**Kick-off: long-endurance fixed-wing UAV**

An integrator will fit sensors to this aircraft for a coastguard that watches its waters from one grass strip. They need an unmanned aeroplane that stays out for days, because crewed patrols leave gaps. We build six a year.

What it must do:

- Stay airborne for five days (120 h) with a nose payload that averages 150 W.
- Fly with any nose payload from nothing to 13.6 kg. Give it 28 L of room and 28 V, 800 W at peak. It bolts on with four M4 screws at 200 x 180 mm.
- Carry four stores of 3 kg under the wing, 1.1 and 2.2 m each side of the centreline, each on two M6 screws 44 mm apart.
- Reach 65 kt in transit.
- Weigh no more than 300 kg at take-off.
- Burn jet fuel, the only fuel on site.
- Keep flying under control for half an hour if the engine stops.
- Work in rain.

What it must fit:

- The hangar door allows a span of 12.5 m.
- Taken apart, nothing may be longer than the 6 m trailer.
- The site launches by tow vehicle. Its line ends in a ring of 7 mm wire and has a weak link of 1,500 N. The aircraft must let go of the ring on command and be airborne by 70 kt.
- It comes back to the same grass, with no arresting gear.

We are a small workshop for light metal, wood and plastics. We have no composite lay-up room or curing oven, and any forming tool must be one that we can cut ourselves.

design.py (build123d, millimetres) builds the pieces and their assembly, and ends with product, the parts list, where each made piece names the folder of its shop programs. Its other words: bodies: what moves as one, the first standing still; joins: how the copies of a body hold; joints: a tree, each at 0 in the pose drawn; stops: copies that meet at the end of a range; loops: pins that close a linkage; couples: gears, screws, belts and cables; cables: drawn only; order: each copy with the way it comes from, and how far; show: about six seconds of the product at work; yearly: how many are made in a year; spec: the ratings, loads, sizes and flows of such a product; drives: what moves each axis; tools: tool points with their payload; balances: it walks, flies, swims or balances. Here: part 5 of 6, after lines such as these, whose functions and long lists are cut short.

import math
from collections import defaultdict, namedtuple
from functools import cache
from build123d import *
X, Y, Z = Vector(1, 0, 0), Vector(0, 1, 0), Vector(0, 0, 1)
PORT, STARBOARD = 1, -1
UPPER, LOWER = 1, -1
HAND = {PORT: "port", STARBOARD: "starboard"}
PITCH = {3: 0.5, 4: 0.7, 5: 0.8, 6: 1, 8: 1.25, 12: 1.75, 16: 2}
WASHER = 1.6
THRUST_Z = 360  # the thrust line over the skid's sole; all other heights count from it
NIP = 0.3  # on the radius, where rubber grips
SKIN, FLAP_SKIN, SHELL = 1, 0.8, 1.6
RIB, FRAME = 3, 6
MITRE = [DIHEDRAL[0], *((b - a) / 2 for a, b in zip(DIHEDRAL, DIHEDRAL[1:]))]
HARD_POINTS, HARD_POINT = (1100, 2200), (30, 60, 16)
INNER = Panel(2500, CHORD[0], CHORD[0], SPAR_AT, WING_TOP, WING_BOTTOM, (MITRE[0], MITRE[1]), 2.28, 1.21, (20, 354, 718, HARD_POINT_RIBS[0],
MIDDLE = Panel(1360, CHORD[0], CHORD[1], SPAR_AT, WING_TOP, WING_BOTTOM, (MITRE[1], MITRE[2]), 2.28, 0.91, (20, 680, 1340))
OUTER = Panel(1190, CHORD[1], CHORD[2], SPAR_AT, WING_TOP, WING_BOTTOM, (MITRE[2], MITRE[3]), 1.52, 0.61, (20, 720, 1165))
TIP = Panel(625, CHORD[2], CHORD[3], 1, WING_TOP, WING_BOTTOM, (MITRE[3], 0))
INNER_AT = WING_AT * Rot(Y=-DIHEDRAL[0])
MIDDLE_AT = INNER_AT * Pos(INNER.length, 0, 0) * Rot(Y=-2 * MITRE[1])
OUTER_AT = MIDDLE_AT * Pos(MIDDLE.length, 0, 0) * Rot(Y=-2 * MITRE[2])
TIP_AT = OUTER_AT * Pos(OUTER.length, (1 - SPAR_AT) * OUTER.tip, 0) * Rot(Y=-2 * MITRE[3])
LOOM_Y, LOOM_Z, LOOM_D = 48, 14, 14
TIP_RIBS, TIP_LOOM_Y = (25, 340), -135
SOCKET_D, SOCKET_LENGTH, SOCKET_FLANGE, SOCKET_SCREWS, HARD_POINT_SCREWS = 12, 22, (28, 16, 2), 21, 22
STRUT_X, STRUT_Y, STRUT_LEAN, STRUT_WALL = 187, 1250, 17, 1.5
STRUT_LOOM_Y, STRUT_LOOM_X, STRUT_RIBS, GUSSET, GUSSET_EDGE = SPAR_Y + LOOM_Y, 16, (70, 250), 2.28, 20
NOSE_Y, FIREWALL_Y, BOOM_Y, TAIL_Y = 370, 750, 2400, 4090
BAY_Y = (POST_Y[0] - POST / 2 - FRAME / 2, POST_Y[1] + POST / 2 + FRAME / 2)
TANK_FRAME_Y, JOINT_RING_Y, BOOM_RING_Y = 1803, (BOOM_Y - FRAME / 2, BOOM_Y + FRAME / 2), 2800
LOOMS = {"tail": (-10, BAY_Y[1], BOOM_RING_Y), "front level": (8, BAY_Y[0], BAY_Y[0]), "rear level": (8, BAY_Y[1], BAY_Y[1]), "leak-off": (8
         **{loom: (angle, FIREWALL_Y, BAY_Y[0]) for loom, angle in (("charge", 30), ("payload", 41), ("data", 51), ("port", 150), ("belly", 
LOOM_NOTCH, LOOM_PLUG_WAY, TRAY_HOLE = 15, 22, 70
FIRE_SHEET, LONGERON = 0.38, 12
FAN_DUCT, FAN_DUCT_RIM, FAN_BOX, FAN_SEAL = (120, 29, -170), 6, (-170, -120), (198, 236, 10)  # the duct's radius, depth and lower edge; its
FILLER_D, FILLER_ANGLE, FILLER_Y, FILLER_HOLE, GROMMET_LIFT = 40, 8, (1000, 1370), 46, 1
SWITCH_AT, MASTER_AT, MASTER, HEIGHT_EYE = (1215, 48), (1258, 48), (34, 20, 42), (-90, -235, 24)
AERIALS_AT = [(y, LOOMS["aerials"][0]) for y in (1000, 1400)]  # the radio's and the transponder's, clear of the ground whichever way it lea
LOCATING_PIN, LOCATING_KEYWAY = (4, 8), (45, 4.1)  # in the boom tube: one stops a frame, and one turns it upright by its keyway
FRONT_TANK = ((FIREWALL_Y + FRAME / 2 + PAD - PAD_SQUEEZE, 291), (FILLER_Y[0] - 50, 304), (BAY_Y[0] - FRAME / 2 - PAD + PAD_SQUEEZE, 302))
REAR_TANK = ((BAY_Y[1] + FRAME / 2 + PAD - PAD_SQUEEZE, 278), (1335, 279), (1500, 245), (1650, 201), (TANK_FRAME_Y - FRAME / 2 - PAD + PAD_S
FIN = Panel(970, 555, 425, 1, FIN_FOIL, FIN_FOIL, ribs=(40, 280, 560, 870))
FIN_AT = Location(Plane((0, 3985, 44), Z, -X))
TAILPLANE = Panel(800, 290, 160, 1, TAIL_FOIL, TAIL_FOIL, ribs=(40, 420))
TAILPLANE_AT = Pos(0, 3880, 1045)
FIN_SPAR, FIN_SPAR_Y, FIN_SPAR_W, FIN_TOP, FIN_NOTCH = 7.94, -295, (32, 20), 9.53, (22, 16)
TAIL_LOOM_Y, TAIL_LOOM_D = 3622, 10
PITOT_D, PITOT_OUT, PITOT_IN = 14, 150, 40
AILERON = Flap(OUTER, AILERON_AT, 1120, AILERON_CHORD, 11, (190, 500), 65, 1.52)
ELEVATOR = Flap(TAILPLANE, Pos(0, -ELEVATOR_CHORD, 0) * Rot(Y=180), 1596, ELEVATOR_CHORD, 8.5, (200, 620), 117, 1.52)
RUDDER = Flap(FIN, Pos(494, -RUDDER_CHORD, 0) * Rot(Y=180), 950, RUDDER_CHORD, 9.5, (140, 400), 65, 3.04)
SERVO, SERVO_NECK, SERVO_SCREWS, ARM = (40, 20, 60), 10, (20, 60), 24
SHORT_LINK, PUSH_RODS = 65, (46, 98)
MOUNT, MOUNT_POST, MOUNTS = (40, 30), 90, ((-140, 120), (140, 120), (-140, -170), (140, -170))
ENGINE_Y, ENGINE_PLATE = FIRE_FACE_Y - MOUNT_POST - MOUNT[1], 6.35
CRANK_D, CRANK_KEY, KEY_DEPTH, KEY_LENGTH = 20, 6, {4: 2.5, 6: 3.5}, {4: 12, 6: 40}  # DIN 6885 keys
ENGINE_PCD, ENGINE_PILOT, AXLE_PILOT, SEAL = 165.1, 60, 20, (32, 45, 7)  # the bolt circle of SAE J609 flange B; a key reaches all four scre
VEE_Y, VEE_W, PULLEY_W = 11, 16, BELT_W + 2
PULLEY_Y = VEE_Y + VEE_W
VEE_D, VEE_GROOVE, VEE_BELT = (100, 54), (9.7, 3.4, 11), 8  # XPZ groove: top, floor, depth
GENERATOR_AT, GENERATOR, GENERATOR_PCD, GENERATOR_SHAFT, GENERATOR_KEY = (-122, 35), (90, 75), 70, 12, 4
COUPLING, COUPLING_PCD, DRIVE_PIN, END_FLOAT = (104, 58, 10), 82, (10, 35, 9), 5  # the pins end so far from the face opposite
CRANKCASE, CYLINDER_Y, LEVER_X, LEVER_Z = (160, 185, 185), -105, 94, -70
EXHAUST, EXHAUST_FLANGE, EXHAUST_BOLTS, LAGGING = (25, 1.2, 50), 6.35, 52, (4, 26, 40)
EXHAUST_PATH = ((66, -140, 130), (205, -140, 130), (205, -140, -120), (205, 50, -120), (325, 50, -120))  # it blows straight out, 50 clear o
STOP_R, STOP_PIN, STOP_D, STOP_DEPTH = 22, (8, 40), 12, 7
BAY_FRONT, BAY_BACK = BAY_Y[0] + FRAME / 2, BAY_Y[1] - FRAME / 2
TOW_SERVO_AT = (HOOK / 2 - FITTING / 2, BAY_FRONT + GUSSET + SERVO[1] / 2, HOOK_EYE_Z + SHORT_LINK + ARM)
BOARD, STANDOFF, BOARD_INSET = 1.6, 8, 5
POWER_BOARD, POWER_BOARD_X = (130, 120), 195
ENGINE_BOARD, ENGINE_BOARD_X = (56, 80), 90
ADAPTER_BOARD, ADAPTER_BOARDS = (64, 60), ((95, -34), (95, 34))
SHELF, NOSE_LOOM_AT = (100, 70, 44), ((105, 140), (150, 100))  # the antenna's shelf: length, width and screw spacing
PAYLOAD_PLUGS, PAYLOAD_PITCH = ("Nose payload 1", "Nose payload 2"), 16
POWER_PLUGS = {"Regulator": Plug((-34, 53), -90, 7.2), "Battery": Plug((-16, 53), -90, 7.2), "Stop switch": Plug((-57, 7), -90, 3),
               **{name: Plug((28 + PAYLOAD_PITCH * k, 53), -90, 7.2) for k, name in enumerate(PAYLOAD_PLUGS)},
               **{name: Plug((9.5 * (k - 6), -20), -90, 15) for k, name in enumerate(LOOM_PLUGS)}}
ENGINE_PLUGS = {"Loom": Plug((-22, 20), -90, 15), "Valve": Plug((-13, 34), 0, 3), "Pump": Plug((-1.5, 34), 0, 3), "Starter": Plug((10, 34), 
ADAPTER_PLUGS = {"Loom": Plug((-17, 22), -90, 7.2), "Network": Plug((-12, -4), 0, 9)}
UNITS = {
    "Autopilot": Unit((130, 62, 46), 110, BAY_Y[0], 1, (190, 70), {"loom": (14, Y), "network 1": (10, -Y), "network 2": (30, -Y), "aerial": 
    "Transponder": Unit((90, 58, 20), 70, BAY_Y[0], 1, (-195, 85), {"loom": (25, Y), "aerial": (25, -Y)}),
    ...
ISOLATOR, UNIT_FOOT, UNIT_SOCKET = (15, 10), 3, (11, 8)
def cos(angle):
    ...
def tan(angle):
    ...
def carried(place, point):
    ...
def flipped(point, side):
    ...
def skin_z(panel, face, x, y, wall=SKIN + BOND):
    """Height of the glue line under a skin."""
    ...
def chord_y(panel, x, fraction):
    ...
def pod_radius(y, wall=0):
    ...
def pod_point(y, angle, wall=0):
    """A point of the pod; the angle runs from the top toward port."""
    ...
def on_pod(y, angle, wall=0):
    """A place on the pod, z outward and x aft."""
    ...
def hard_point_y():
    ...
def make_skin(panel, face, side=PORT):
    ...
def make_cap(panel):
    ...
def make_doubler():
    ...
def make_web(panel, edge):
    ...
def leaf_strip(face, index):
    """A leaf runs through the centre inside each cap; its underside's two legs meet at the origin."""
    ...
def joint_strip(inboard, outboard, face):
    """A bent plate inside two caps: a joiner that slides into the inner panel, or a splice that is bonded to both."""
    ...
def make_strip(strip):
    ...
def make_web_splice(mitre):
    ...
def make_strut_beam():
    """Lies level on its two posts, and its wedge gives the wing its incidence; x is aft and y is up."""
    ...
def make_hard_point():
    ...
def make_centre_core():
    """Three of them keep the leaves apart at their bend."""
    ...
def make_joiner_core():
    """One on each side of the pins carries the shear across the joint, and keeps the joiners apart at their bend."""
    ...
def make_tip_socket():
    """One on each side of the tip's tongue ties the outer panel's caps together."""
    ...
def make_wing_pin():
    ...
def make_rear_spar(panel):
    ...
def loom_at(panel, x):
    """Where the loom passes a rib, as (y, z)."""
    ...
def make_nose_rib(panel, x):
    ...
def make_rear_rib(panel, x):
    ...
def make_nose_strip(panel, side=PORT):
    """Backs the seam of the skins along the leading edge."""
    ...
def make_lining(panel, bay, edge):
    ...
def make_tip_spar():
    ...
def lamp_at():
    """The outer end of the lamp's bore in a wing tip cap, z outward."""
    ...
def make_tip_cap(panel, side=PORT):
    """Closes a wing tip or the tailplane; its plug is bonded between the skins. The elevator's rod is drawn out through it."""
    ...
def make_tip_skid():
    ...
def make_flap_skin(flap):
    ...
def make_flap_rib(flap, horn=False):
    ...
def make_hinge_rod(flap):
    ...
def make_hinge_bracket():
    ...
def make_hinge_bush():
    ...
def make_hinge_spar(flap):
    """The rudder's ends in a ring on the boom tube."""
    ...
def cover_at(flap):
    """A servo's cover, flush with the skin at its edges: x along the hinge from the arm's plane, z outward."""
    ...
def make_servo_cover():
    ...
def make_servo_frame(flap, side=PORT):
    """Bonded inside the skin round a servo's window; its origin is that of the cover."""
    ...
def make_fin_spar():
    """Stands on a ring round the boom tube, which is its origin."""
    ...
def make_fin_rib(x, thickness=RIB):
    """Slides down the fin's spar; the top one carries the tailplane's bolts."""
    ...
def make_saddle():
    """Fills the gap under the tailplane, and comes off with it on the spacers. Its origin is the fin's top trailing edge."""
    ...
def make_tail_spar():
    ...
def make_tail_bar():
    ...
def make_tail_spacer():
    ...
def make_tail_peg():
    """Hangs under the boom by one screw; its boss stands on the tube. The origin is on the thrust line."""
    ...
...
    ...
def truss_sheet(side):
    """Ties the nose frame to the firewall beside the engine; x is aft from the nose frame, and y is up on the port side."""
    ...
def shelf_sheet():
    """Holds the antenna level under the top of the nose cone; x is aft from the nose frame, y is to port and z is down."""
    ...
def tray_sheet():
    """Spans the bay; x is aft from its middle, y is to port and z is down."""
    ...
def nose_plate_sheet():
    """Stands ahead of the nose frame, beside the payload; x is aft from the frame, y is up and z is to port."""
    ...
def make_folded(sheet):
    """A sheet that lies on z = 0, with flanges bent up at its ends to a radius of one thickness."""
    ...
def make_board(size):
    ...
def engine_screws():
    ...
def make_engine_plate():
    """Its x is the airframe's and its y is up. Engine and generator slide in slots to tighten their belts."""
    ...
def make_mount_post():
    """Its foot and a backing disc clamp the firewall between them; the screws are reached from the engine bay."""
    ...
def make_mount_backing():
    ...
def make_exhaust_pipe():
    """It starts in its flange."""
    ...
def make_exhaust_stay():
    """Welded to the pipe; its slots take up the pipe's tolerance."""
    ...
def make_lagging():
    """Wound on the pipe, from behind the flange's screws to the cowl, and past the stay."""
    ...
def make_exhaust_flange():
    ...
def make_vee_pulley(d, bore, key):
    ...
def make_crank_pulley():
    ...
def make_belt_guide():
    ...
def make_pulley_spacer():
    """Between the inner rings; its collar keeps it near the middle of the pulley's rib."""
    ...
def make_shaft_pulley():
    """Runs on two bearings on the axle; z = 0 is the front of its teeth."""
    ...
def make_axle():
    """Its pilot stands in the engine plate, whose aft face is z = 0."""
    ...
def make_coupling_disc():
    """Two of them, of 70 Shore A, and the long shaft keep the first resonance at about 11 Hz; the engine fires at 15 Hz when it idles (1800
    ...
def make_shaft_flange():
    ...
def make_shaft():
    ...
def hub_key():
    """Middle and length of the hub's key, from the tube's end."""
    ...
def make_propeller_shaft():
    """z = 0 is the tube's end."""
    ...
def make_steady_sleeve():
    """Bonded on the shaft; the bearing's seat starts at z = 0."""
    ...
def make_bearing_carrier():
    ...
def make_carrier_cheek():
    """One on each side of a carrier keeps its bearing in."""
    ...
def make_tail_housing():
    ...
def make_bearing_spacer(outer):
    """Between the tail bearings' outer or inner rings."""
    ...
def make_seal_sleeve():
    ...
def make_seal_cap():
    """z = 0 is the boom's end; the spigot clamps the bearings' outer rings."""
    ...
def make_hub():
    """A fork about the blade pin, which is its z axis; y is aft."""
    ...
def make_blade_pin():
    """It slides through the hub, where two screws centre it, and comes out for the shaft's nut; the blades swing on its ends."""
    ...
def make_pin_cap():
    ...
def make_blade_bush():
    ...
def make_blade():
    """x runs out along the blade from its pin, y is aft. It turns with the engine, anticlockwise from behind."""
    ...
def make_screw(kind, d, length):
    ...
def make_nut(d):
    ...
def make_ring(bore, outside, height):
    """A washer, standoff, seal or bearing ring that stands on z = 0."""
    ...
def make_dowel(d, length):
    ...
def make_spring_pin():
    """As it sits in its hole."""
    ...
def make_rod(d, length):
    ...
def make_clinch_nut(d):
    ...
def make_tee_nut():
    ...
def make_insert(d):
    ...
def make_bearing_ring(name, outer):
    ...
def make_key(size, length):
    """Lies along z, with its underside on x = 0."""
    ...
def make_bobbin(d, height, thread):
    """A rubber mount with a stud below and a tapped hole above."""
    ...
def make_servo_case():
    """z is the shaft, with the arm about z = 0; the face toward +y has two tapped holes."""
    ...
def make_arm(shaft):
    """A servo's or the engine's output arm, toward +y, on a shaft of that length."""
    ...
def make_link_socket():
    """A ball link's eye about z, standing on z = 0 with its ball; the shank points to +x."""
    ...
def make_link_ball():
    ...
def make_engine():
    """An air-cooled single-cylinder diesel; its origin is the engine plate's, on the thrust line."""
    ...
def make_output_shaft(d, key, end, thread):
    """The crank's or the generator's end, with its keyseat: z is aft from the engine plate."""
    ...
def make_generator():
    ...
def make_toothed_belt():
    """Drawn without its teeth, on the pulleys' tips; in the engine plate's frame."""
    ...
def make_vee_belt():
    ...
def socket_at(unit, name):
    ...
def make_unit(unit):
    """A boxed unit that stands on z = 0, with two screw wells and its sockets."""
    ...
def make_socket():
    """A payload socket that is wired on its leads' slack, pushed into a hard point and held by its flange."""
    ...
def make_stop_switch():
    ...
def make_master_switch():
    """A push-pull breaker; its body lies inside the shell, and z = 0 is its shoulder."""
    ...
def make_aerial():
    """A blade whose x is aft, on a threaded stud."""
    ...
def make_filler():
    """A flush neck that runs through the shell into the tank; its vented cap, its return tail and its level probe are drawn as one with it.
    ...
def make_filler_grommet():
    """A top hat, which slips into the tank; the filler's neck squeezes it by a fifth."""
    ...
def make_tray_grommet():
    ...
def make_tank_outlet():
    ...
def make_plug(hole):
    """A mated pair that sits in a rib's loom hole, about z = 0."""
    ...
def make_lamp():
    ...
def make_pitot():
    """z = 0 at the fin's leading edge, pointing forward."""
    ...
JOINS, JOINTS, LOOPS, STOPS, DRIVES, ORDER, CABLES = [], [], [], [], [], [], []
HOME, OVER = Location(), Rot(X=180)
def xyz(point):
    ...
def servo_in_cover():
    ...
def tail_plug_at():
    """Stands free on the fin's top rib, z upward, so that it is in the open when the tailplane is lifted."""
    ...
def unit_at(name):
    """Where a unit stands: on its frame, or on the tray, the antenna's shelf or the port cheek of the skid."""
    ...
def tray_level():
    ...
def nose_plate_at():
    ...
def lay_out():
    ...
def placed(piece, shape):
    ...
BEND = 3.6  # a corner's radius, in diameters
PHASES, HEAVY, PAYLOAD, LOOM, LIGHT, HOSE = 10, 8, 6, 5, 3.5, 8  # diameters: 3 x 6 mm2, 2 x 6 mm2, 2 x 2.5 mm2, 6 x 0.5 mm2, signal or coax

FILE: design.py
def lay(d, *corners, finish="black rubber"):
    """A cable from corner to corner; it sweeps through slight corners and is bent round the others."""
    corners = [Vector(corner) for corner in corners]
    ways = [(b - a).normalized() for a, b in zip(corners, corners[1:])]
    points = [(corners[0], ways[0])]
    for corner, before, after in zip(corners[1:], ways, ways[1:]):
        angle, middle = before.get_angle(after), (before + after).normalized()
        if angle < 12:
            points.append((corner, middle))
            continue
        leg, rise = BEND * d * tan(angle / 2), BEND * d * (1 / cos(angle / 2) - 1)
        points += [(corner - before * leg, before), *[(corner + (after - before).normalized() * rise, middle)] * (angle > 45), (corner + after * leg, after)]
    points.append((corners[-1], ways[-1]))
    CABLES.append({"d": d, "finish": finish, "through": [["airframe", xyz(point + Z * THRUST_Z), xyz(way)] for point, way in points]})


def lead(place, length):
    """From a socket's face straight outward."""
    return [place.position, carried(place, (0, 0, length))]


def unit_lead(name, socket, length):
    return lead(unit_at(name) * socket_at(UNITS[name], socket) * Pos(Z=UNIT_SOCKET[1]), length)


def board_lead(place, plug, length, shift=0):
    return lead(place * Pos(*plug.at, STANDOFF + BOARD) * Rot(Z=plug.angle) * Pos(plug.span / 2, shift), length)


def power_lead(name, length):
    return board_lead(tray_level() * Pos(X=POWER_BOARD_X), POWER_PLUGS[name], length)


def engine_lead(name, length, shift=0):
    return board_lead(tray_level() * Pos(X=ENGINE_BOARD_X), ENGINE_PLUGS[name], length, shift)


def adapter_lead(index, name, length):
    ahead, z = ADAPTER_BOARDS[index]
    return board_lead(nose_plate_at() * Pos(-ahead, z), ADAPTER_PLUGS[name], length)


def under_shell(loom, *stations, shift=0):
    """Along a loom's notches; shift sets a cable beside its neighbours."""
    return [pod_point(y, LOOMS[loom][0] + math.degrees(shift / pod_radius(y)), SHELL + LOOM_NOTCH / 2) for y in stations]


def past_front_tank(loom, shift=0, ahead=FIREWALL_Y - 45):
    return under_shell(loom, BAY_FRONT + 35, 1090, 1000, 910, 820, FIREWALL_Y, ahead, shift=shift)


def lay_supply():
    master = [lead(on_pod(*MASTER_AT) * Pos(way * MASTER[0] / 4, 0, -SHELL - 0.15 - MASTER[2]) * OVER, 35) for way in (-1, 1)]
    lay(PHASES, (-110, 590, 78), (-110, 590, 190), *unit_lead("Regulator", "generator", 55)[::-1])
    lay(HEAVY, *unit_lead("Regulator", "bus", 45), *past_front_tank("charge", ahead=655)[:0:-1], *under_shell("charge", 1222), (150, 1228, 130), (150, 1250, 50), *power_lead("Regulator", 50)[::-1], finish="red rubber")
    lay(HEAVY, *unit_lead("Battery", "bus", 45), (70, 1245, 69), *master[0][::-1], finish="red rubber")
    lay(HEAVY, *master[1], (175, 1258, 30), *power_lead("Battery", 45)[::-1], finish="red rubber")
    lay(HEAVY, *unit_lead("Battery", "starter", 45), (-280, 1217, 69), (-290, 1200, -90), *past_front_tank("starter"), (-172, 545, -196), (-129, 545, -153), finish="red rubber")
    lay(LIGHT, *power_lead("Stop switch", 150), *lead(on_pod(*SWITCH_AT) * Pos(Z=-26) * OVER, 40)[::-1])


def lay_avionics():
    lay(LIGHT, *power_lead("Autopilot", 50), *unit_lead("Autopilot", "loom", 20)[::-1])
    lay(LIGHT, *power_lead("Radio", 62), *unit_lead("Radio", "loom", 30)[::-1])
    lay(LIGHT, *power_lead("Transponder", 50), (190, 1205, -5), (100, 1196, 15), (30, 1190, 55), (-60, 1180, 45), (-100, 1151, 28), *unit_lead("Transponder", "loom", 20)[::-1])
    lay(LIGHT, *power_lead("Satellite modem", 45), (205, 1212, -14), (110, 1208, 2), (30, 1205, 55), (-50, 1260, 45), (-100, 1281, 27), *unit_lead("Satellite modem", "loom", 20)[::-1])
    lay(LIGHT, *power_lead("Height finder", 34), (130, 1228, -16), (45, 1250, -28), (5, 1243, -70), (-40, 1255, -130), *unit_lead("Height finder", "loom", 30)[::-1])
    lay(LIGHT, *unit_lead("Radio", "aerial", 30), (60, 1250, -15), (22, 1232, -65), (40, 1222, -150), *past_front_tank("aerials")[:2], pod_point(*AERIALS_AT[0], 10.7))
    lay(LIGHT, *unit_lead("Transponder", "aerial", 25), (-70, 1200, 135), (-58, 1225, 10), (-42, 1230, -35), (-10, 1235, -70), (40, 1240, -150), *under_shell("aerials", BAY_BACK - 35, 1335), pod_point(*AERIALS_AT[1], 10.7))
    lay(LOOM, *power_lead("Engine board", 32), *engine_lead("Loom", 32)[::-1])
    lay(LIGHT, *power_lead("Tow servo", 42), (120, 1195, -22), (55, 1205, -28), (15, 1200, -70), (-30, 1190, -130), (-40, TOW_SERVO_AT[1], -170), Vector(TOW_SERVO_AT) + (-40, 0, SERVO[0] / 2))
    for loom, y, shift, ends in (("front level", FILLER_Y[0] + FILLER_D / 2, 1, (BAY_FRONT + 30, 1090)), ("rear level", FILLER_Y[1] - FILLER_D / 2, -1, (BAY_BACK - 30, BAY_Y[1] + 10))):
        lay(LIGHT, *engine_lead("Sensors", 40, -2 * shift), (68, 1190 - 13 * shift, 35), (45, 1192 - 17 * shift, 110), *under_shell(loom, *ends, y))


def lay_nose():
    """Each adapter board has its own power and network lead; they pass high over the exhaust."""
    (x, z), (data_x, data_z) = NOSE_LOOM_AT

    def data_way(shift, end):
        return [*past_front_tank("data", shift), (118 + shift, 460, 196), (data_x + shift, 400, data_z), (data_x + shift, end, data_z)]

    for k, way in enumerate((-1, 1)):
        lay(PAYLOAD, *power_lead(PAYLOAD_PLUGS[k], 50), (262 + way * 3.2, 1235, 20), (262 + way * 3.2, 1215, 125 - way * 4), *past_front_tank("payload", way * 3.4), (85 + way * 3.4, 480, 220), (x + way * 3.4, 410, z), (x + way * 3.4, 330, z),
            *adapter_lead(k, "Loom", 55 - 17 * k)[::-1], finish="red rubber")
        lay(LIGHT, *unit_lead("Autopilot", f"network {k + 1}", 30), *data_way(3.6 * k - 1.8, 325), *adapter_lead(k, "Network", 38 - 16 * k)[::-1], finish="blue rubber")
    lay(LIGHT, *unit_lead("Satellite modem", "aerial", 40), (-100, 1215, 200), (180, 1200, 190), *data_way(-5.4, 345), (95, 303, 128), *unit_lead("Satellite antenna", "modem", 25)[::-1])
    lay(LIGHT, *unit_lead("Autopilot", "aerial", 30), *data_way(5.4, 345), (110, 327, 124), *unit_lead("Satellite antenna", "position", 25)[::-1])


def lay_engine():
    """Down through the tray, and forward between the tank and the belly."""
    servo = Vector(LEVER_X + 40, ENGINE_Y - ENGINE_PLATE - SERVO[1] / 2 - 5, LEVER_Z - SERVO[0] / 2)
    lay(LIGHT, *power_lead("Fuel servo", 36), (115, 1205, -28), (60, 1212, -30), (21, 1212, -67), (90, 1200, -190), *past_front_tank("port", -2), (servo.X, servo.Y, -215), servo)
    lay(LIGHT, *engine_lead("Sensors", 30), (50, 1200, -32), (22, 1205, -68), (75, 1200, -190), *past_front_tank("port", 2), (110, 570, -220), (110, 520, -160), (CRANKCASE[0] / 2, 520, -160))
    lay(LIGHT, *engine_lead("Valve", 30), (45, 1240, -34), (18, 1222, -70), (115, 1225, -210), *unit_lead("Fuel valve", "plug", 25)[::-1])
    lay(LIGHT, *engine_lead("Pump", 36), (45, 1232, -30), (0, 1225, -60), (-55, 1210, -200), *past_front_tank("pump", -2, FIREWALL_Y - 26), *unit_lead("Fuel pump", "plug", 20)[::-1])
    lay(LIGHT, *engine_lead("Starter", 42), (45, 1222, -27), (0, 1215, -58), (-65, 1205, -200), *past_front_tank("pump", 2), (-106, 510, -220), (-106, 510, -162))


def lay_fuel():
    """Both tanks, the shut-off valve behind the firewall, filter, lift pump, injection pump; the leak-off goes back to the front tank's neck, above the fuel."""
    front, rear = (carried(outlet_at(rows), (0, 0, 30)) for rows in (FRONT_TANK, REAR_TANK))
    for corners in ((front, unit_lead("Fuel valve", "front tank", 0)[0]),
                    (rear, unit_lead("Fuel valve", "rear tank", 0)[0]),
                    (*unit_lead("Fuel valve", "outlet", 14), *under_shell("belly", BAY_FRONT + 12, 1090, 1000, 910, 790), *unit_lead("Fuel filter", "inlet", 52)[::-1]),
                    (*unit_lead("Fuel filter", "outlet", 32), *unit_lead("Fuel pump", "inlet", 32)[::-1]),
                    (*unit_lead("Fuel pump", "outlet", 22), (0, 635, -225), (98, 575, -205), (94, 530, -110), (92, 485, -110))):
        lay(HOSE, *corners, finish="#b89030 rubber")
    lay(LOOM, (54, 565, 158), (50, 565, 250), *under_shell("leak-off", 700, FIREWALL_Y, 820, 910, FILLER_Y[0] - FILLER_D / 2), finish="#b89030 rubber")


def servo_point(at, flap, x, z):
    return carried(at * cover_at(flap) * servo_in_cover(), (x, -3, -z))


def lay_wing(side):
    """Two leads go up the strut: one to the payload sockets, and one unbroken to the wing plug, for the aileron's servo and the lamp."""

    def ribs(at, panel, stations):
        return [carried(at, (x, *loom_at(panel, x))) for x in stations]

    def inner(*corners):
        return [carried(INNER_AT, corner) for corner in corners]

    def run(d, *corners, start=()):
        lay(d, *start, *(flipped(corner, side) for corner in corners))

    def from_board(name, shift):
        over = [(175, 1212 + shift, 25), (100, 1235 + shift, 110)] if side == PORT else [(130, 1212 + shift, 25), (0, 1222 + shift, 100)]
        return [*power_lead(f"{HAND[side].capitalize()} {name}", 55), *over]

    def up_strut(shift):
        strut = [carried(strut_at(), (x, STRUT_LOOM_Y + shift, z)) for x, z in ((0, -380), (0, -240), (0, -150), (7, -55))]
        return [*strut, *inner((STRUT_X + STRUT_LOOM_X, LOOM_Y + shift, -20), (STRUT_X + 2 * STRUT_LOOM_X, LOOM_Y + shift, LOOM_Z))]

    beside = LOOM / 2 + 0.1
    board, corners = from_board("stores", beside), up_strut(beside)
    for x in HARD_POINTS:
        socket = Vector(x - 2, hard_point_y() - 3, skin_z(INNER, LOWER, x, 0, 0) + SOCKET_LENGTH + LOOM / 2)
        run(LOOM, *corners, *inner((x - 90, LOOM_Y + beside, LOOM_Z), (x - 32, LOOM_Y - 6, LOOM_Z + 9), socket), start=board)
        board, corners = (), inner(socket + X * 5, (x + 60, LOOM_Y + beside, LOOM_Z))
    run(LOOM, *up_strut(-beside), *inner((INNER.ribs[-1] - 10, LOOM_Y - beside, LOOM_Z)), start=from_board("wing", -beside))
    entry = [servo_point(OUTER_AT, AILERON, x, z) for x, z in ((-32, 18), (-SERVO[0] / 2, 35))]
    run(LOOM, *inner((INNER.ribs[-1] + 17, LOOM_Y, LOOM_Z)), *ribs(MIDDLE_AT, MIDDLE, MIDDLE.ribs), *ribs(OUTER_AT, OUTER, (OUTER.ribs[0], 300)), *entry)
    exit_ = [servo_point(OUTER_AT, AILERON, -10, z) for z in (SERVO_NECK + SERVO[2], 100)]
    run(LIGHT, *exit_, *ribs(OUTER_AT, OUTER, (620, *OUTER.ribs[1:], OUTER.length - 8)), *ribs(TIP_AT, TIP, (10, *TIP_RIBS)), *lead(TIP_AT * lamp_at() * Pos(Z=-21) * OVER, 60)[::-1])

def lay_tail():
    """Over the rear tank, along the boom and up the fin: rudder servo, pitot tube, the tailplane's plug, elevator servo."""

    def past_spar(z):
        spar, servo = FIN_AT.position.Y + FIN_SPAR_Y, servo_point(FIN_AT, RUDDER, -SERVO[0] / 2, z)
        return [(-17, spar - 15, servo.Z), (-17, spar + 10, servo.Z), servo - Y * 25, servo]

    boom = under_shell("tail", BAY_BACK - 45, 1335, 1420, 1500, 1580, 1650, 1730, TANK_FRAME_Y, 1900, 2000, 2100, 2200, BOOM_Y, BOOM_RING_Y, 3150)
    lay(LOOM, *power_lead("Tail", 60), (112, 1182, 26), (80, 1192, 80), (-10, 1195, 130), *boom, (-11, 3330, 41), (-11, 3400, 39.5), (-11, 3480, 39.5), (-11, TAIL_LOOM_Y, 39.5), (0, TAIL_LOOM_Y, 75), (0, TAIL_LOOM_Y, 380), *past_spar(30))
    pitot = carried(FIN_AT, (FIN.ribs[-1], chord_y(FIN, FIN.ribs[-1], 0) + PITOT_IN, 0))
    lay(LOOM, *past_spar(50)[::-1], (0, TAIL_LOOM_Y, 490), (0, TAIL_LOOM_Y, pitot.Z - 4.5), pitot - Z * 4.5)
    rib = carried(TAILPLANE_AT, (-TAILPLANE.ribs[0], *loom_at(TAILPLANE, 0)))
    servo = [servo_point(TAILPLANE_AT, ELEVATOR, x, z) for x, z in ((-34, 85), (-SERVO[0] / 2, 50))]
    lay(LIGHT, pitot + Z * 4.5, (0, TAIL_LOOM_Y, pitot.Z + 4.5), carried(FIN_AT * tail_plug_at(), (0, 0, -10)))
    lay(LIGHT, carried(FIN_AT * tail_plug_at(), (0, 0, 17)), (0, TAIL_LOOM_Y, rib.Z), rib, *servo)


def lay_cables():
    for lay_part in (lay_supply, lay_avionics, lay_nose, lay_engine, lay_fuel, lay_tail):
        lay_part()
    for side in HAND:
        lay_wing(side)


if __name__ == "__main__":
    lay_out()
    assembly = Compound(children=[
        *placed("Inner upper skin port", make_skin(INNER, UPPER, PORT)),  # Inner upper skin port
        *placed("Inner upper skin starboard", make_skin(INNER, UPPER, STARBOARD)),  # Inner upper skin starboard
        *placed("Inner lower skin port", make_skin(INNER, LOWER, PORT)),  # Inner lower skin port
        *placed("Inner lower skin starboard", make_skin(INNER, LOWER, STARBOARD)),  # Inner lower skin starboard
        *placed("Middle upper skin port", make_skin(MIDDLE, UPPER, PORT)),  # Middle upper skin port
        *placed("Middle upper skin starboard", make_skin(MIDDLE, UPPER, STARBOARD)),  # Middle upper skin starboard
        *placed("Middle lower skin port", make_skin(MIDDLE, LOWER, PORT)),  # Middle lower skin port
        *placed("Middle lower skin starboard", make_skin(MIDDLE, LOWER, STARBOARD)),  # Middle lower skin starboard
        *placed("Outer upper skin port", make_skin(OUTER, UPPER, PORT)),  # Outer upper skin port
        *placed("Outer upper skin starboard", make_skin(OUTER, UPPER, STARBOARD)),  # Outer upper skin starboard
        *placed("Outer lower skin port", make_skin(OUTER, LOWER, PORT)),  # Outer lower skin port
        *placed("Outer lower skin starboard", make_skin(OUTER, LOWER, STARBOARD)),  # Outer lower skin starboard
        *placed("Tip upper skin port", make_skin(TIP, UPPER, PORT)),  # Tip upper skin port
        *placed("Tip upper skin starboard", make_skin(TIP, UPPER, STARBOARD)),  # Tip upper skin starboard
        *placed("Tip lower skin port", make_skin(TIP, LOWER, PORT)),  # Tip lower skin port
        *placed("Tip lower skin starboard", make_skin(TIP, LOWER, STARBOARD)),  # Tip lower skin starboard
        *placed("Inner cap", make_cap(INNER)),  # Inner cap
        *placed("Inner front web", make_web(INNER, -1)),  # Inner front web
        *placed("Inner rear web", make_web(INNER, 1)),  # Inner rear web
        *placed("Inner nose rib", make_nose_rib(INNER, INNER.ribs[0])),  # Inner nose rib
        *placed("Inner rear rib", make_rear_rib(INNER, INNER.ribs[0])),  # Inner rear rib
        *placed("Inner rear spar", make_rear_spar(INNER)),  # Inner rear spar
        *placed("Middle cap", make_cap(MIDDLE)),  # Middle cap
        *placed("Middle front web", make_web(MIDDLE, -1)),  # Middle front web
        *placed("Middle rear web", make_web(MIDDLE, 1)),  # Middle rear web
        *placed("Middle nose rib A", make_nose_rib(MIDDLE, MIDDLE.ribs[0])),  # Middle nose rib A
        *placed("Middle rear rib A", make_rear_rib(MIDDLE, MIDDLE.ribs[0])),  # Middle rear rib A
        *placed("Middle nose rib B", make_nose_rib(MIDDLE, MIDDLE.ribs[1])),  # Middle nose rib B
        *placed("Middle rear rib B", make_rear_rib(MIDDLE, MIDDLE.ribs[1])),  # Middle rear rib B
        *placed("Middle nose rib C", make_nose_rib(MIDDLE, MIDDLE.ribs[2])),  # Middle nose rib C
        *placed("Middle rear rib C", make_rear_rib(MIDDLE, MIDDLE.ribs[2])),  # Middle rear rib C
        *placed("Middle rear spar", make_rear_spar(MIDDLE)),  # Middle rear spar
        *placed("Outer cap", make_cap(OUTER)),  # Outer cap
        *placed("Outer front web", make_web(OUTER, -1)),  # Outer front web
        *placed("Outer rear web", make_web(OUTER, 1)),  # Outer rear web
        *placed("Outer nose rib A", make_nose_rib(OUTER, OUTER.ribs[0])),  # Outer nose rib A
        *placed("Outer rear rib A", make_rear_rib(OUTER, OUTER.ribs[0])),  # Outer rear rib A
        *placed("Outer nose rib B", make_nose_rib(OUTER, OUTER.ribs[1])),  # Outer nose rib B
        *placed("Outer rear rib B", make_rear_rib(OUTER, OUTER.ribs[1])),  # Outer rear rib B
        *placed("Outer nose rib C", make_nose_rib(OUTER, OUTER.ribs[2])),  # Outer nose rib C
        *placed("Outer rear rib C", make_rear_rib(OUTER, OUTER.ribs[2])),  # Outer rear rib C
        *placed("Inner nose strip", make_nose_strip(INNER)),  # Inner nose strip
        *placed("Inner nose lining A", make_lining(INNER, 0, -1)),  # Inner nose lining A
        *placed("Inner rear lining A", make_lining(INNER, 0, 1)),  # Inner rear lining A
        *placed("Inner nose lining B", make_lining(INNER, 1, -1)),  # Inner nose lining B
        *placed("Inner rear lining B", make_lining(INNER, 1, 1)),  # Inner rear lining B
        *placed("Inner nose lining C", make_lining(INNER, 6, -1)),  # Inner nose lining C
        *placed("Inner rear lining C", make_lining(INNER, 6, 1)),  # Inner rear lining C
        *placed("Middle nose strip port", make_nose_strip(MIDDLE, PORT)),  # Middle nose strip port
        *placed("Middle nose strip starboard", make_nose_strip(MIDDLE, STARBOARD)),  # Middle nose strip starboard
        *placed("Middle nose lining A", make_lining(MIDDLE, 0, -1)),  # Middle nose lining A
        *placed("Middle rear lining A", make_lining(MIDDLE, 0, 1)),  # Middle rear lining A
        *placed("Middle nose lining B", make_lining(MIDDLE, 1, -1)),  # Middle nose lining B
        *placed("Middle rear lining B", make_lining(MIDDLE, 1, 1)),  # Middle rear lining B
        *placed("Outer nose strip port", make_nose_strip(OUTER, PORT)),  # Outer nose strip port
        *placed("Outer nose strip starboard", make_nose_strip(OUTER, STARBOARD)),  # Outer nose strip starboard
        *placed("Outer nose lining A", make_lining(OUTER, 0, -1)),  # Outer nose lining A
        *placed("Outer rear lining A", make_lining(OUTER, 0, 1)),  # Outer rear lining A
        *placed("Spar leaf", make_strip(leaf_strip(LOWER, 0))),  # Spar leaf
        *placed("Spar leaf B", make_strip(leaf_strip(LOWER, 1))),  # Spar leaf B
        *placed("Spar leaf C", make_strip(leaf_strip(LOWER, 2))),  # Spar leaf C
        *placed("Spar leaf D", make_strip(leaf_strip(LOWER, 3))),  # Spar leaf D
        *placed("Centre core", make_centre_core()),  # Centre core
        *placed("Pin doubler", make_doubler()),  # Pin doubler
        *placed("Upper joiner", make_strip(joint_strip(INNER, MIDDLE, UPPER))),  # Upper joiner
        *placed("Upper splice", make_strip(joint_strip(MIDDLE, OUTER, UPPER))),  # Upper splice
        *placed("Lower joiner", make_strip(joint_strip(INNER, MIDDLE, LOWER))),  # Lower joiner
        *placed("Lower splice", make_strip(joint_strip(MIDDLE, OUTER, LOWER))),  # Lower splice
        *placed("Centre web splice", make_web_splice(MITRE[0])),  # Centre web splice
        *placed("Outer web splice", make_web_splice(MITRE[2])),  # Outer web splice
        *placed("Strut beam", make_strut_beam()),  # Strut beam
        *placed("Hard point", make_hard_point()),  # Hard point
        *placed("Joiner core", make_joiner_core()),  # Joiner core
        *placed("Tip socket", make_tip_socket()),  # Tip socket
        *placed("Wing pin", make_wing_pin()),  # Wing pin
        *placed("Tip spar", make_tip_spar()),  # Tip spar
        *placed("Tip nose rib A", make_nose_rib(TIP, TIP_RIBS[0])),  # Tip nose rib A
        *placed("Tip rear rib A", make_rear_rib(TIP, TIP_RIBS[0])),  # Tip rear rib A
        *placed("Tip rear rib B", make_rear_rib(TIP, TIP_RIBS[1])),  # Tip rear rib B
        *placed("Wing tip cap port", make_tip_cap(TIP, PORT)),  # Wing tip cap port
        *placed("Aileron servo frame port", make_servo_frame(AILERON, PORT)),  # Aileron servo frame port
        *placed("Strut fairing port", make_strut_fairing(PORT)),  # Strut fairing port
        *placed("Wing tip cap starboard", make_tip_cap(TIP, STARBOARD)),  # Wing tip cap starboard
        *placed("Aileron servo frame starboard", make_servo_frame(AILERON, STARBOARD)),  # Aileron servo frame starboard
        *placed("Strut fairing starboard", make_strut_fairing(STARBOARD)),  # Strut fairing starboard
        *placed("Tip skid", make_tip_skid()),  # Tip skid
        *placed("Aileron skin", make_flap_skin(AILERON)),  # Aileron skin
        *placed("Aileron rib", make_flap_rib(AILERON)),  # Aileron rib
        *placed("Aileron horn", make_flap_rib(AILERON, horn=True)),  # Aileron horn
        *placed("Aileron hinge rod", make_hinge_rod(AILERON)),  # Aileron hinge rod
        *placed("Aileron spar", make_hinge_spar(AILERON)),  # Aileron spar
        *placed("Elevator skin", make_flap_skin(ELEVATOR)),  # Elevator skin
        *placed("Elevator rib", make_flap_rib(ELEVATOR)),  # Elevator rib
        *placed("Elevator horn", make_flap_rib(ELEVATOR, horn=True)),  # Elevator horn
        *placed("Elevator hinge rod", make_hinge_rod(ELEVATOR)),  # Elevator hinge rod
        *placed("Elevator spar", make_hinge_spar(ELEVATOR)),  # Elevator spar
        *placed("Elevator servo frame", make_servo_frame(ELEVATOR)),  # Elevator servo frame
        *placed("Rudder skin", make_flap_skin(RUDDER)),  # Rudder skin
        *placed("Rudder rib", make_flap_rib(RUDDER)),  # Rudder rib
        *placed("Rudder horn", make_flap_rib(RUDDER, horn=True)),  # Rudder horn
        *placed("Rudder hinge rod", make_hinge_rod(RUDDER)),  # Rudder hinge rod
        *placed("Rudder spar", make_hinge_spar(RUDDER)),  # Rudder spar
        *placed("Rudder servo frame", make_servo_frame(RUDDER)),  # Rudder servo frame
        *placed("Hinge bracket", make_hinge_bracket()),  # Hinge bracket
        *placed("Hinge bush", make_hinge_bush()),  # Hinge bush
        *placed("Servo cover", make_servo_cover()),  # Servo cover
        *placed("Fin skin port", make_skin(FIN, LOWER)),  # Fin skin port
        *placed("Fin skin starboard", make_skin(FIN, UPPER)),  # Fin skin starboard
        *placed("Fin spar", make_fin_spar()),  # Fin spar
        *placed("Fin rib A", make_fin_rib(FIN.ribs[0])),  # Fin rib A
        *placed("Fin rib B", make_fin_rib(FIN.ribs[2])),  # Fin rib B
        *placed("Fin rib C", make_fin_rib(FIN.ribs[3])),  # Fin rib C
        *placed("Fin rib D", make_fin_rib(FIN.ribs[1])),  # Fin rib D
        *placed("Fin top rib", make_fin_rib(FIN.length - FIN_TOP / 2, FIN_TOP)),  # Fin top rib
        *placed("Saddle", make_saddle()),  # Saddle
        *placed("Tailplane upper skin", make_skin(TAILPLANE, UPPER)),  # Tailplane upper skin
        *placed("Tailplane lower skin", make_skin(TAILPLANE, LOWER)),  # Tailplane lower skin
        *placed("Tailplane spar", make_tail_spar()),  # Tailplane spar
        *placed("Tailplane bar", make_tail_bar()),  # Tailplane bar
        *placed("Tailplane spacer", make_tail_spacer()),  # Tailplane spacer
        *placed("Tailplane nose rib A", make_nose_rib(TAILPLANE, TAILPLANE.ribs[0])),  # Tailplane nose rib A
        *placed("Tailplane rear rib A", make_rear_rib(TAILPLANE, TAILPLANE.ribs[0])),  # Tailplane rear rib A
        *placed("Tailplane nose rib B", make_nose_rib(TAILPLANE, TAILPLANE.ribs[1])),  # Tailplane nose rib B
        *placed("Tailplane rear rib B", make_rear_rib(TAILPLANE, TAILPLANE.ribs[1])),  # Tailplane rear rib B
        *placed("Tailplane tip cap", make_tip_cap(TAILPLANE)),  # Tailplane tip cap
        *placed("Tail peg", make_tail_peg()),  # Tail peg
        *placed("Strut post", make_post()),  # Strut post
        *placed("Nose cone", make_nose_cone()),  # Nose cone
        *placed("Nose port cover", make_nose_port_cover()),  # Nose port cover
        *placed("Ballast seat", make_ballast_seat()),  # Ballast seat
        *placed("Nose ballast", make_nose_ballast()),  # Nose ballast
        *placed("Cowl port", make_cowl(PORT)),  # Cowl port
        *placed("Front shell port", make_front_shell(PORT)),  # Front shell port
        *placed("Rear shell port", make_rear_shell(PORT)),  # Rear shell port
        *placed("Belly panel port", make_belly_panel(PORT)),  # Belly panel port
        *placed("Cowl starboard", make_cowl(STARBOARD)),  # Cowl starboard
        *placed("Front shell starboard", make_front_shell(STARBOARD)),  # Front shell starboard
        *placed("Rear shell starboard", make_rear_shell(STARBOARD)),  # Rear shell starboard
        *placed("Belly panel starboard", make_belly_panel(STARBOARD)),  # Belly panel starboard
        *placed("Waist shell", make_waist_shell()),  # Waist shell
        *placed("Bay roof", make_bay_roof()),  # Bay roof
        *placed("Upper boom shell", make_boom_shell(UPPER)),  # Upper boom shell
        *placed("Lower boom shell", make_boom_shell(LOWER)),  # Lower boom shell
        *placed("Hatch", make_hatch()),  # Hatch
        *placed("Nut bar", make_nut_bar()),  # Nut bar
        *placed("Air inlet", make_inlet()),  # Air inlet
        *placed("Inlet tail", make_inlet_tail()),  # Inlet tail
        *placed("Air duct", make_air_duct(STARBOARD)),  # Air duct
        *placed("Outlet duct", make_air_duct(PORT)),  # Outlet duct
        *placed("Fan duct", make_fan_duct()),  # Fan duct
        *placed("Fan seal", make_flat_ring(*FAN_SEAL)),  # Fan seal
        *placed("Nose frame", make_frame(NOSE_Y)),  # Nose frame
        *placed("Firewall", make_frame(FIREWALL_Y)),  # Firewall
        *placed("Front bay frame", make_frame(BAY_Y[0])),  # Front bay frame
        *placed("Rear bay frame", make_frame(BAY_Y[1])),  # Rear bay frame
        *placed("Tank frame", make_frame(TANK_FRAME_Y)),  # Tank frame
        *placed("Pod end ring", make_frame(JOINT_RING_Y[0])),  # Pod end ring
        *placed("Boom front ring", make_frame(JOINT_RING_Y[1])),  # Boom front ring
        *placed("Boom ring", make_frame(BOOM_RING_Y)),  # Boom ring
        *placed("Fire shield", make_frame(FIREWALL_Y, FIRE_SHEET)),  # Fire shield
        *placed("Gusset", make_gusset()),  # Gusset
        *placed("Top longeron", make_longeron(UPPER, NOSE_Y - FRAME / 2, BOOM_Y)),  # Top longeron
        *placed("Front keel", make_longeron(LOWER, NOSE_Y - FRAME / 2, BAY_FRONT)),  # Front keel
        *placed("Rear keel", make_longeron(LOWER, BAY_BACK, BOOM_Y)),  # Rear keel
        *placed("Boom tube", make_boom_tube()),  # Boom tube
        *placed("Front tank", make_tank(FRONT_TANK)),  # Front tank
        *placed("Rear tank", make_tank(REAR_TANK)),  # Rear tank
        *placed("Tank pad", make_tank_pad()),  # Tank pad
        *placed("Tank ring", make_tank_ring()),  # Tank ring
        *placed("Front skid gusset", make_skid_gusset(BAY_Y[0])),  # Front skid gusset
        *placed("Rear skid gusset", make_skid_gusset(BAY_Y[1])),  # Rear skid gusset
        *placed("Tow servo plate", make_tow_servo_plate()),  # Tow servo plate
        *placed("Skid cheek", make_cheek()),  # Skid cheek
        *placed("Skid", make_skid()),  # Skid
        *placed("Nose skid", make_nose_skid()),  # Nose skid
        *placed("Tow hook", make_tow_hook()),  # Tow hook
        *placed("Hook spacer", make_hook_spacer()),  # Hook spacer
        *placed("Engine bay truss port", make_folded(truss_sheet(PORT))),  # Engine bay truss port
        *placed("Engine bay truss starboard", make_folded(truss_sheet(STARBOARD))),  # Engine bay truss starboard
        *placed("Avionics tray", make_folded(tray_sheet())),  # Avionics tray
        *placed("Nose plate", make_folded(nose_plate_sheet())),  # Nose plate
        *placed("Antenna shelf", make_folded(shelf_sheet())),  # Antenna shelf
        *placed("Power board", make_board(POWER_BOARD)),  # Power board
        *placed("Engine board", make_board(ENGINE_BOARD)),  # Engine board
        *placed("Adapter board", make_board(ADAPTER_BOARD)),  # Adapter board
        *placed("Engine plate", make_engine_plate()),  # Engine plate
        *placed("Mount post", make_mount_post()),  # Mount post
        *placed("Mount backing", make_mount_backing()),  # Mount backing
        *placed("Exhaust pipe", make_exhaust_pipe()),  # Exhaust pipe
        *placed("Exhaust flange", make_exhaust_flange()),  # Exhaust flange
        *placed("Exhaust stay", make_exhaust_stay()),  # Exhaust stay
        *placed("Crank vee pulley", make_vee_pulley(VEE_D[0], CRANK_D, CRANK_KEY)),  # Crank vee pulley
        *placed("Generator pulley", make_vee_pulley(VEE_D[1], GENERATOR_SHAFT, GENERATOR_KEY)),  # Generator pulley
        *placed("Crank pulley", make_crank_pulley()),  # Crank pulley
        *placed("Belt guide", make_belt_guide()),  # Belt guide
        *placed("Shaft pulley", make_shaft_pulley()),  # Shaft pulley
        *placed("Pulley axle", make_axle()),  # Pulley axle
        *placed("Pulley spacer", make_pulley_spacer()),  # Pulley spacer
        *placed("Coupling disc", make_coupling_disc()),  # Coupling disc
        *placed("Shaft flange", make_shaft_flange()),  # Shaft flange
        *placed("Drive shaft", make_shaft()),  # Drive shaft
        *placed("Propeller shaft", make_propeller_shaft()),  # Propeller shaft
        *placed("Steady sleeve", make_steady_sleeve()),  # Steady sleeve
        *placed("Bearing carrier", make_bearing_carrier()),  # Bearing carrier
        *placed("Carrier cheek", make_carrier_cheek()),  # Carrier cheek
        *placed("Tail housing", make_tail_housing()),  # Tail housing
        *placed("Outer bearing spacer", make_bearing_spacer(True)),  # Outer bearing spacer
        *placed("Inner bearing spacer", make_bearing_spacer(False)),  # Inner bearing spacer
        *placed("Seal sleeve", make_seal_sleeve()),  # Seal sleeve
        *placed("Seal cap", make_seal_cap()),  # Seal cap
        *placed("Propeller hub", make_hub()),  # Propeller hub
        *placed("Blade pin", make_blade_pin()),  # Blade pin
        *placed("Pin cap", make_pin_cap()),  # Pin cap
        *placed("Blade bush", make_blade_bush()),  # Blade bush
        *placed("Propeller blade", make_blade()),  # Propeller blade
        *placed("Cap screw M4x12", make_screw("ISO4762", 4, 12)),  # Cap screw M4x12
        *placed("Cap screw M4x16", make_screw("ISO4762", 4, 16)),  # Cap screw M4x16
        *placed("Cap screw M6x16", make_screw("ISO4762", 6, 16)),  # Cap screw M6x16
        *placed("Cap screw M6x20", make_screw("ISO4762", 6, 20)),  # Cap screw M6x20
        *placed("Cap screw M6x35", make_screw("ISO4762", 6, 35)),  # Cap screw M6x35
        *placed("Cap screw M6x50", make_screw("ISO4762", 6, 50)),  # Cap screw M6x50
        *placed("Cap screw M6x60", make_screw("ISO4762", 6, 60)),  # Cap screw M6x60
        *placed("Cap screw M8x16", make_screw("ISO4762", 8, 16)),  # Cap screw M8x16
        *placed("Cap screw M8x20", make_screw("ISO4762", 8, 20)),  # Cap screw M8x20
        *placed("Cap screw M8x35", make_screw("ISO4762", 8, 35)),  # Cap screw M8x35
        *placed("Button screw M3x6", make_screw("ISO7380", 3, 6)),  # Button screw M3x6
        *placed("Button screw M3x12", make_screw("ISO7380", 3, 12)),  # Button screw M3x12
        *placed("Button screw M3x16", make_screw("ISO7380", 3, 16)),  # Button screw M3x16
        *placed("Button screw M4x6", make_screw("ISO7380", 4, 6)),  # Button screw M4x6
        *placed("Button screw M4x8", make_screw("ISO7380", 4, 8)),  # Button screw M4x8
        *placed("Button screw M4x16", make_screw("ISO7380", 4, 16)),  # Button screw M4x16
        *placed("Button screw M4x30", make_screw("ISO7380", 4, 30)),  # Button screw M4x30
        *placed("Button screw M6x10", make_screw("ISO7380", 6, 10)),  # Button screw M6x10
        *placed("Button screw M8x20", make_screw("ISO7380", 8, 20)),  # Button screw M8x20
        *placed("Cover screw", make_screw("TAPPING", 2.9, 9.5)),  # Cover screw
        *placed("Lock nut M3", make_nut(3)),  # Lock nut M3
        *placed("Lock nut M6", make_nut(6)),  # Lock nut M6
        *placed("Lock nut M16", make_nut(16)),  # Lock nut M16
        *placed("Panel nut", make_nut(12)),  # Panel nut
        *placed("Washer M6", make_ring(6.4, 12, WASHER)),  # Washer M6
        *placed("Washer M16", make_ring(17, 30, 3)),  # Washer M16
        *placed("Wide washer M6", make_ring(6.4, 18, WASHER)),  # Wide washer M6
        *placed("Wide washer M8", make_ring(8.4, 24, 2)),  # Wide washer M8
        *placed("Clinch nut M4", make_clinch_nut(4)),  # Clinch nut M4
        *placed("Clinch nut M6", make_clinch_nut(6)),  # Clinch nut M6
        *placed("Tee nut", make_tee_nut()),  # Tee nut
        *placed("Insert M6", make_insert(6)),  # Insert M6
        *placed("Standoff", make_ring(3, 4.2, STANDOFF)),  # Standoff
        *placed("Drive pin", make_dowel(*DRIVE_PIN[:2])),  # Drive pin
        *placed("Locating pin", make_dowel(*LOCATING_PIN)),  # Locating pin
        *placed("Stop pin", make_dowel(*STOP_PIN)),  # Stop pin
        *placed("Spring pin", make_spring_pin()),  # Spring pin
        *placed("Stop sleeve", make_ring(STOP_PIN[0] - 2 * NIP, STOP_D, STOP_DEPTH - 1)),  # Stop sleeve
        *placed("Push rod", make_rod(3, PUSH_RODS[0])),  # Push rod
        *placed("Long push rod", make_rod(3, PUSH_RODS[1])),  # Long push rod
        *placed("Pulley bearing inner", make_bearing_ring("6004", False)),  # Pulley bearing inner
        *placed("Pulley bearing outer", make_bearing_ring("6004", True)),  # Pulley bearing outer
        *placed("Tail bearing inner", make_bearing_ring("6005", False)),  # Tail bearing inner
        *placed("Tail bearing outer", make_bearing_ring("6005", True)),  # Tail bearing outer
        *placed("Steady bearing inner", make_bearing_ring("6806", False)),  # Steady bearing inner
        *placed("Steady bearing outer", make_bearing_ring("6806", True)),  # Steady bearing outer
        *placed("Lip seal", make_ring(*SEAL)),  # Lip seal
        *placed("Crank key", make_key(CRANK_KEY, KEY_LENGTH[CRANK_KEY])),  # Crank key
        *placed("Generator key", make_key(GENERATOR_KEY, KEY_LENGTH[GENERATOR_KEY])),  # Generator key
        *placed("Hub key", make_key(CRANK_KEY, hub_key()[1])),  # Hub key
        *placed("Engine mount", make_bobbin(*MOUNT, 8)),  # Engine mount
        *placed("Isolator", make_bobbin(*ISOLATOR, 4)),  # Isolator
        *placed("Servo case", make_servo_case()),  # Servo case
        *placed("Servo arm", make_arm(SERVO_NECK + 3.5)),  # Servo arm
        *placed("Link socket", make_link_socket()),  # Link socket
        *placed("Link ball", make_link_ball()),  # Link ball
        *placed("Engine", make_engine()),  # Engine
        *placed("Crankshaft", make_output_shaft(CRANK_D, CRANK_KEY, PULLEY_Y + PULLEY_W, 8)),  # Crankshaft
        *placed("Fuel lever", make_arm(LEVER_X - CRANKCASE[0] / 2 + 9.5)),  # Fuel lever
        *placed("Generator", make_generator()),  # Generator
        *placed("Generator rotor", make_output_shaft(GENERATOR_SHAFT, GENERATOR_KEY, PULLEY_Y, 6)),  # Generator rotor
        *placed("Exhaust lagging", make_lagging()),  # Exhaust lagging
        *placed("Toothed belt", make_toothed_belt()),  # Toothed belt
        *placed("Vee belt", make_vee_belt()),  # Vee belt
        *placed("Autopilot", make_unit(UNITS["Autopilot"])),  # Autopilot
        *placed("Transponder", make_unit(UNITS["Transponder"])),  # Transponder
        *placed("Radio", make_unit(UNITS["Radio"])),  # Radio
        *placed("Satellite modem", make_unit(UNITS["Satellite modem"])),  # Satellite modem
        *placed("Height finder", make_unit(UNITS["Height finder"])),  # Height finder
        *placed("Regulator", make_unit(UNITS["Regulator"])),  # Regulator
        *placed("Fuel valve", make_unit(UNITS["Fuel valve"])),  # Fuel valve
        *placed("Fuel filter", make_unit(UNITS["Fuel filter"])),  # Fuel filter
        *placed("Fuel pump", make_unit(UNITS["Fuel pump"])),  # Fuel pump
        *placed("Satellite antenna", make_unit(UNITS["Satellite antenna"])),  # Satellite antenna
        *placed("Battery", make_unit(UNITS["Battery"])),  # Battery
        *placed("Payload socket", make_socket()),  # Payload socket
        *placed("Stop switch", make_stop_switch()),  # Stop switch
        *placed("Master switch", make_master_switch()),  # Master switch
        *placed("Belly aerial", make_aerial()),  # Belly aerial
        *placed("Filler cap", make_filler()),  # Filler cap
        *placed("Filler grommet", make_filler_grommet()),  # Filler grommet
        *placed("Tray grommet", make_tray_grommet()),  # Tray grommet
        *placed("Tank outlet", make_tank_outlet()),  # Tank outlet
        *placed("Tail plug", make_plug(TAIL_LOOM_D)),  # Tail plug
        *placed("Wing plug", make_plug(LOOM_D)),  # Wing plug
        *placed("Port lamp", make_lamp()),  # Port lamp
        *placed("Starboard lamp", make_lamp()),  # Starboard lamp
        *placed("Pitot tube", make_pitot()),  # Pitot tube
    ])

# Materials and finishes
SKINNED = {"material": "PC", "finish": "white paint"}
SPAR = {"material": "aluminium 7075-T6", "finish": "aluminium"}
WHITE_SPAR = {"material": "aluminium 7075-T6", "finish": "white paint"}
ALLOY = {"material": "aluminium 6061-T6", "finish": "aluminium"}
PAINTED = {"material": "aluminium 6061-T6", "finish": "white paint"}
DARK_ALLOY = {"material": "aluminium 6061-T6", "finish": "black anodised aluminium"}
SHEET_ALLOY = {"material": "aluminium 5052-H32", "finish": "aluminium"}
PLY = {"material": "plywood", "finish": "dark grey paint"}
MAPLE = {"material": "maple", "finish": "white paint"}
PRINTED = {"material": "PA12", "finish": "white paint"}
NYLON = {"material": "PA12", "finish": "grey plastic"}
TANK = {"material": "HDPE", "finish": "#e6e2d6 plastic"}
SHOE = {"material": "HDPE", "finish": "black plastic"}
STEEL = {"material": "alloy steel 42CrMo4", "finish": "blackened steel"}
PLATED_STEEL = {"material": "alloy steel 42CrMo4", "finish": "zinc steel"}
MILD_STEEL = {"material": "mild steel S235", "finish": "zinc steel"}
PAINTED_STEEL = {"material": "alloy steel 42CrMo4", "finish": "dark grey paint"}
STAINLESS = {"material": "stainless steel 303", "finish": "stainless steel"}
HOT = {"material": "stainless steel 304", "finish": "stainless steel"}
BRONZE = {"material": "phosphor bronze", "finish": "bronze"}
RUBBER = {"material": "rubber NBR", "finish": "black rubber"}
NATURAL_RUBBER = {"material": "rubber NR", "finish": "black rubber"}
FOAM = {"material": "foam", "finish": "dark grey plastic"}
PCB = {"material": "FR4", "finish": "FR4"}
SERVO_NAME = "sealed brushless servo 28 V 2 A, 4 N m, steel gears 300:1, magnetic position sensor"
ENGINE_NAME = "air-cooled single-cylinder diesel engine 6 kW at 3600 rpm, with fan, air hood, 24 V starter and speed pickup"
GENERATOR_NAME = "permanent-magnet generator 28 V 1400 W"


def made(folder, stuff, **words):
    return {"folder": folder, **stuff, **words}


def bought(name, material, grams, finish=None, threads=()):
    return {"bought": name, "material": material, "grams": grams, **({"finish": finish} if finish else {}), **({"threads": threads} if threads else {})}


def thread(male, d, start, end, pitch=None):
    return {"male": male, "d": d, "pitch": pitch or PITCH[d], "from": xyz(start), "to": xyz(end)}


def bobbin_threads(height, d):
    return [thread(True, d, (0, 0, 0), (0, 0, -2 * d)), thread(False, d, (0, 0, height), (0, 0, height - d - 1))]

def engine_threads():
    x, y, z = EXHAUST_PATH[0]
    feet = [thread(False, 8, (a, -ENGINE_PLATE, b), (a, -ENGINE_PLATE - 18, b)) for a, b in engine_screws()]
    return feet + [thread(False, 6, (x, y + way * EXHAUST_BOLTS / 2, z), (x - 14, y + way * EXHAUST_BOLTS / 2, z)) for way in (-1, 1)]


product = {
    "name": "Long-endurance UAV",
    "yearly": 6,
    "balances": True,  # it flies, as drawn with its nose ballast, or with 6.8 to 13.6 kg of payload in place of that; on the ground it lies on its skids and one tip skid
    "pieces": {
        "Inner upper skin port": made("inner_upper_skin_port", SKINNED),
        "Inner upper skin starboard": made("inner_upper_skin_starboard", SKINNED),
        "Inner lower skin port": made("inner_lower_skin_port", SKINNED),
        "Inner lower skin starboard": made("inner_lower_skin_starboard", SKINNED),
        "Middle upper skin port": made("middle_upper_skin_port", SKINNED),
        "Middle upper skin starboard": made("middle_upper_skin_starboard", SKINNED),
        "Middle lower skin port": made("middle_lower_skin_port", SKINNED),
        "Middle lower skin starboard": made("middle_lower_skin_starboard", SKINNED),
        "Outer upper skin port": made("outer_upper_skin_port", SKINNED),
        "Outer upper skin starboard": made("outer_upper_skin_starboard", SKINNED),
        "Outer lower skin port": made("outer_lower_skin_port", SKINNED),
        "Outer lower skin starboard": made("outer_lower_skin_starboard", SKINNED),
        "Tip upper skin port": made("tip_upper_skin_port", SKINNED),
        "Tip upper skin starboard": made("tip_upper_skin_starboard", SKINNED),
        "Tip lower skin port": made("tip_lower_skin_port", SKINNED),
        "Tip lower skin starboard": made("tip_lower_skin_starboard", SKINNED),
        "Inner cap": made("inner_cap", SPAR),
        "Inner front web": made("inner_front_web", SPAR),
        "Inner rear web": made("inner_rear_web", SPAR),
        "Inner nose rib": made("inner_nose_rib", PLY),
        "Inner rear rib": made("inner_rear_rib", PLY),
        "Inner rear spar": made("inner_rear_spar", PLY),
        "Middle cap": made("middle_cap", SPAR),
        "Middle front web": made("middle_front_web", SPAR),
        "Middle rear web": made("middle_rear_web", SPAR),
        "Middle nose rib A": made("middle_nose_rib_a", PLY),
        "Middle rear rib A": made("middle_rear_rib_a", PLY),
        "Middle nose rib B": made("middle_nose_rib_b", PLY),
        "Middle rear rib B": made("middle_rear_rib_b", PLY),
        "Middle nose rib C": made("middle_nose_rib_c", PLY),
        "Middle rear rib C": made("middle_rear_rib_c", PLY),
        "Middle rear spar": made("middle_rear_spar", PLY),
        "Outer cap": made("outer_cap", SPAR),
        "Outer front web": made("outer_front_web", SPAR),
        "Outer rear web": made("outer_rear_web", SPAR),
        "Outer nose rib A": made("outer_nose_rib_a", PLY),
        "Outer rear rib A": made("outer_rear_rib_a", PLY),
        "Outer nose rib B": made("outer_nose_rib_b", PLY),
        "Outer rear rib B": made("outer_rear_rib_b", PLY),
        "Outer nose rib C": made("outer_nose_rib_c", PLY),
        "Outer rear rib C": made("outer_rear_rib_c", PLY),
        "Inner nose strip": made("inner_nose_strip", FOAM),
        "Inner nose lining A": made("inner_nose_lining_a", FOAM),
        "Inner rear lining A": made("inner_rear_lining_a", FOAM),
        "Inner nose lining B": made("inner_nose_lining_b", FOAM),
        "Inner rear lining B": made("inner_rear_lining_b", FOAM),
        "Inner nose lining C": made("inner_nose_lining_c", FOAM),
        "Inner rear lining C": made("inner_rear_lining_c", FOAM),
        "Middle nose strip port": made("middle_nose_strip_port", FOAM),
        "Middle nose strip starboard": made("middle_nose_strip_starboard", FOAM),
        "Middle nose lining A": made("middle_nose_lining_a", FOAM),
        "Middle rear lining A": made("middle_rear_lining_a", FOAM),
        "Middle nose lining B": made("middle_nose_lining_b", FOAM),
        "Middle rear lining B": made("middle_rear_lining_b", FOAM),
        "Outer nose strip port": made("outer_nose_strip_port", FOAM),
        "Outer nose strip starboard": made("outer_nose_strip_starboard", FOAM),
        "Outer nose lining A": made("outer_nose_lining_a", FOAM),
        "Outer rear lining A": made("outer_rear_lining_a", FOAM),
        "Spar leaf": made("spar_leaf", SPAR),
        "Spar leaf B": made("spar_leaf_b", SPAR),
        "Spar leaf C": made("spar_leaf_c", SPAR),
        "Spar leaf D": made("spar_leaf_d", SPAR),
        "Centre core": made("centre_core", PLY),
        "Pin doubler": made("pin_doubler", SPAR),
        "Upper joiner": made("upper_joiner", SPAR),
        "Upper splice": made("upper_splice", SPAR),
        "Lower joiner": made("lower_joiner", SPAR),
        "Lower splice": made("lower_splice", SPAR),
        "Centre web splice": made("centre_web_splice", SPAR),
        "Outer web splice": made("outer_web_splice", SPAR),
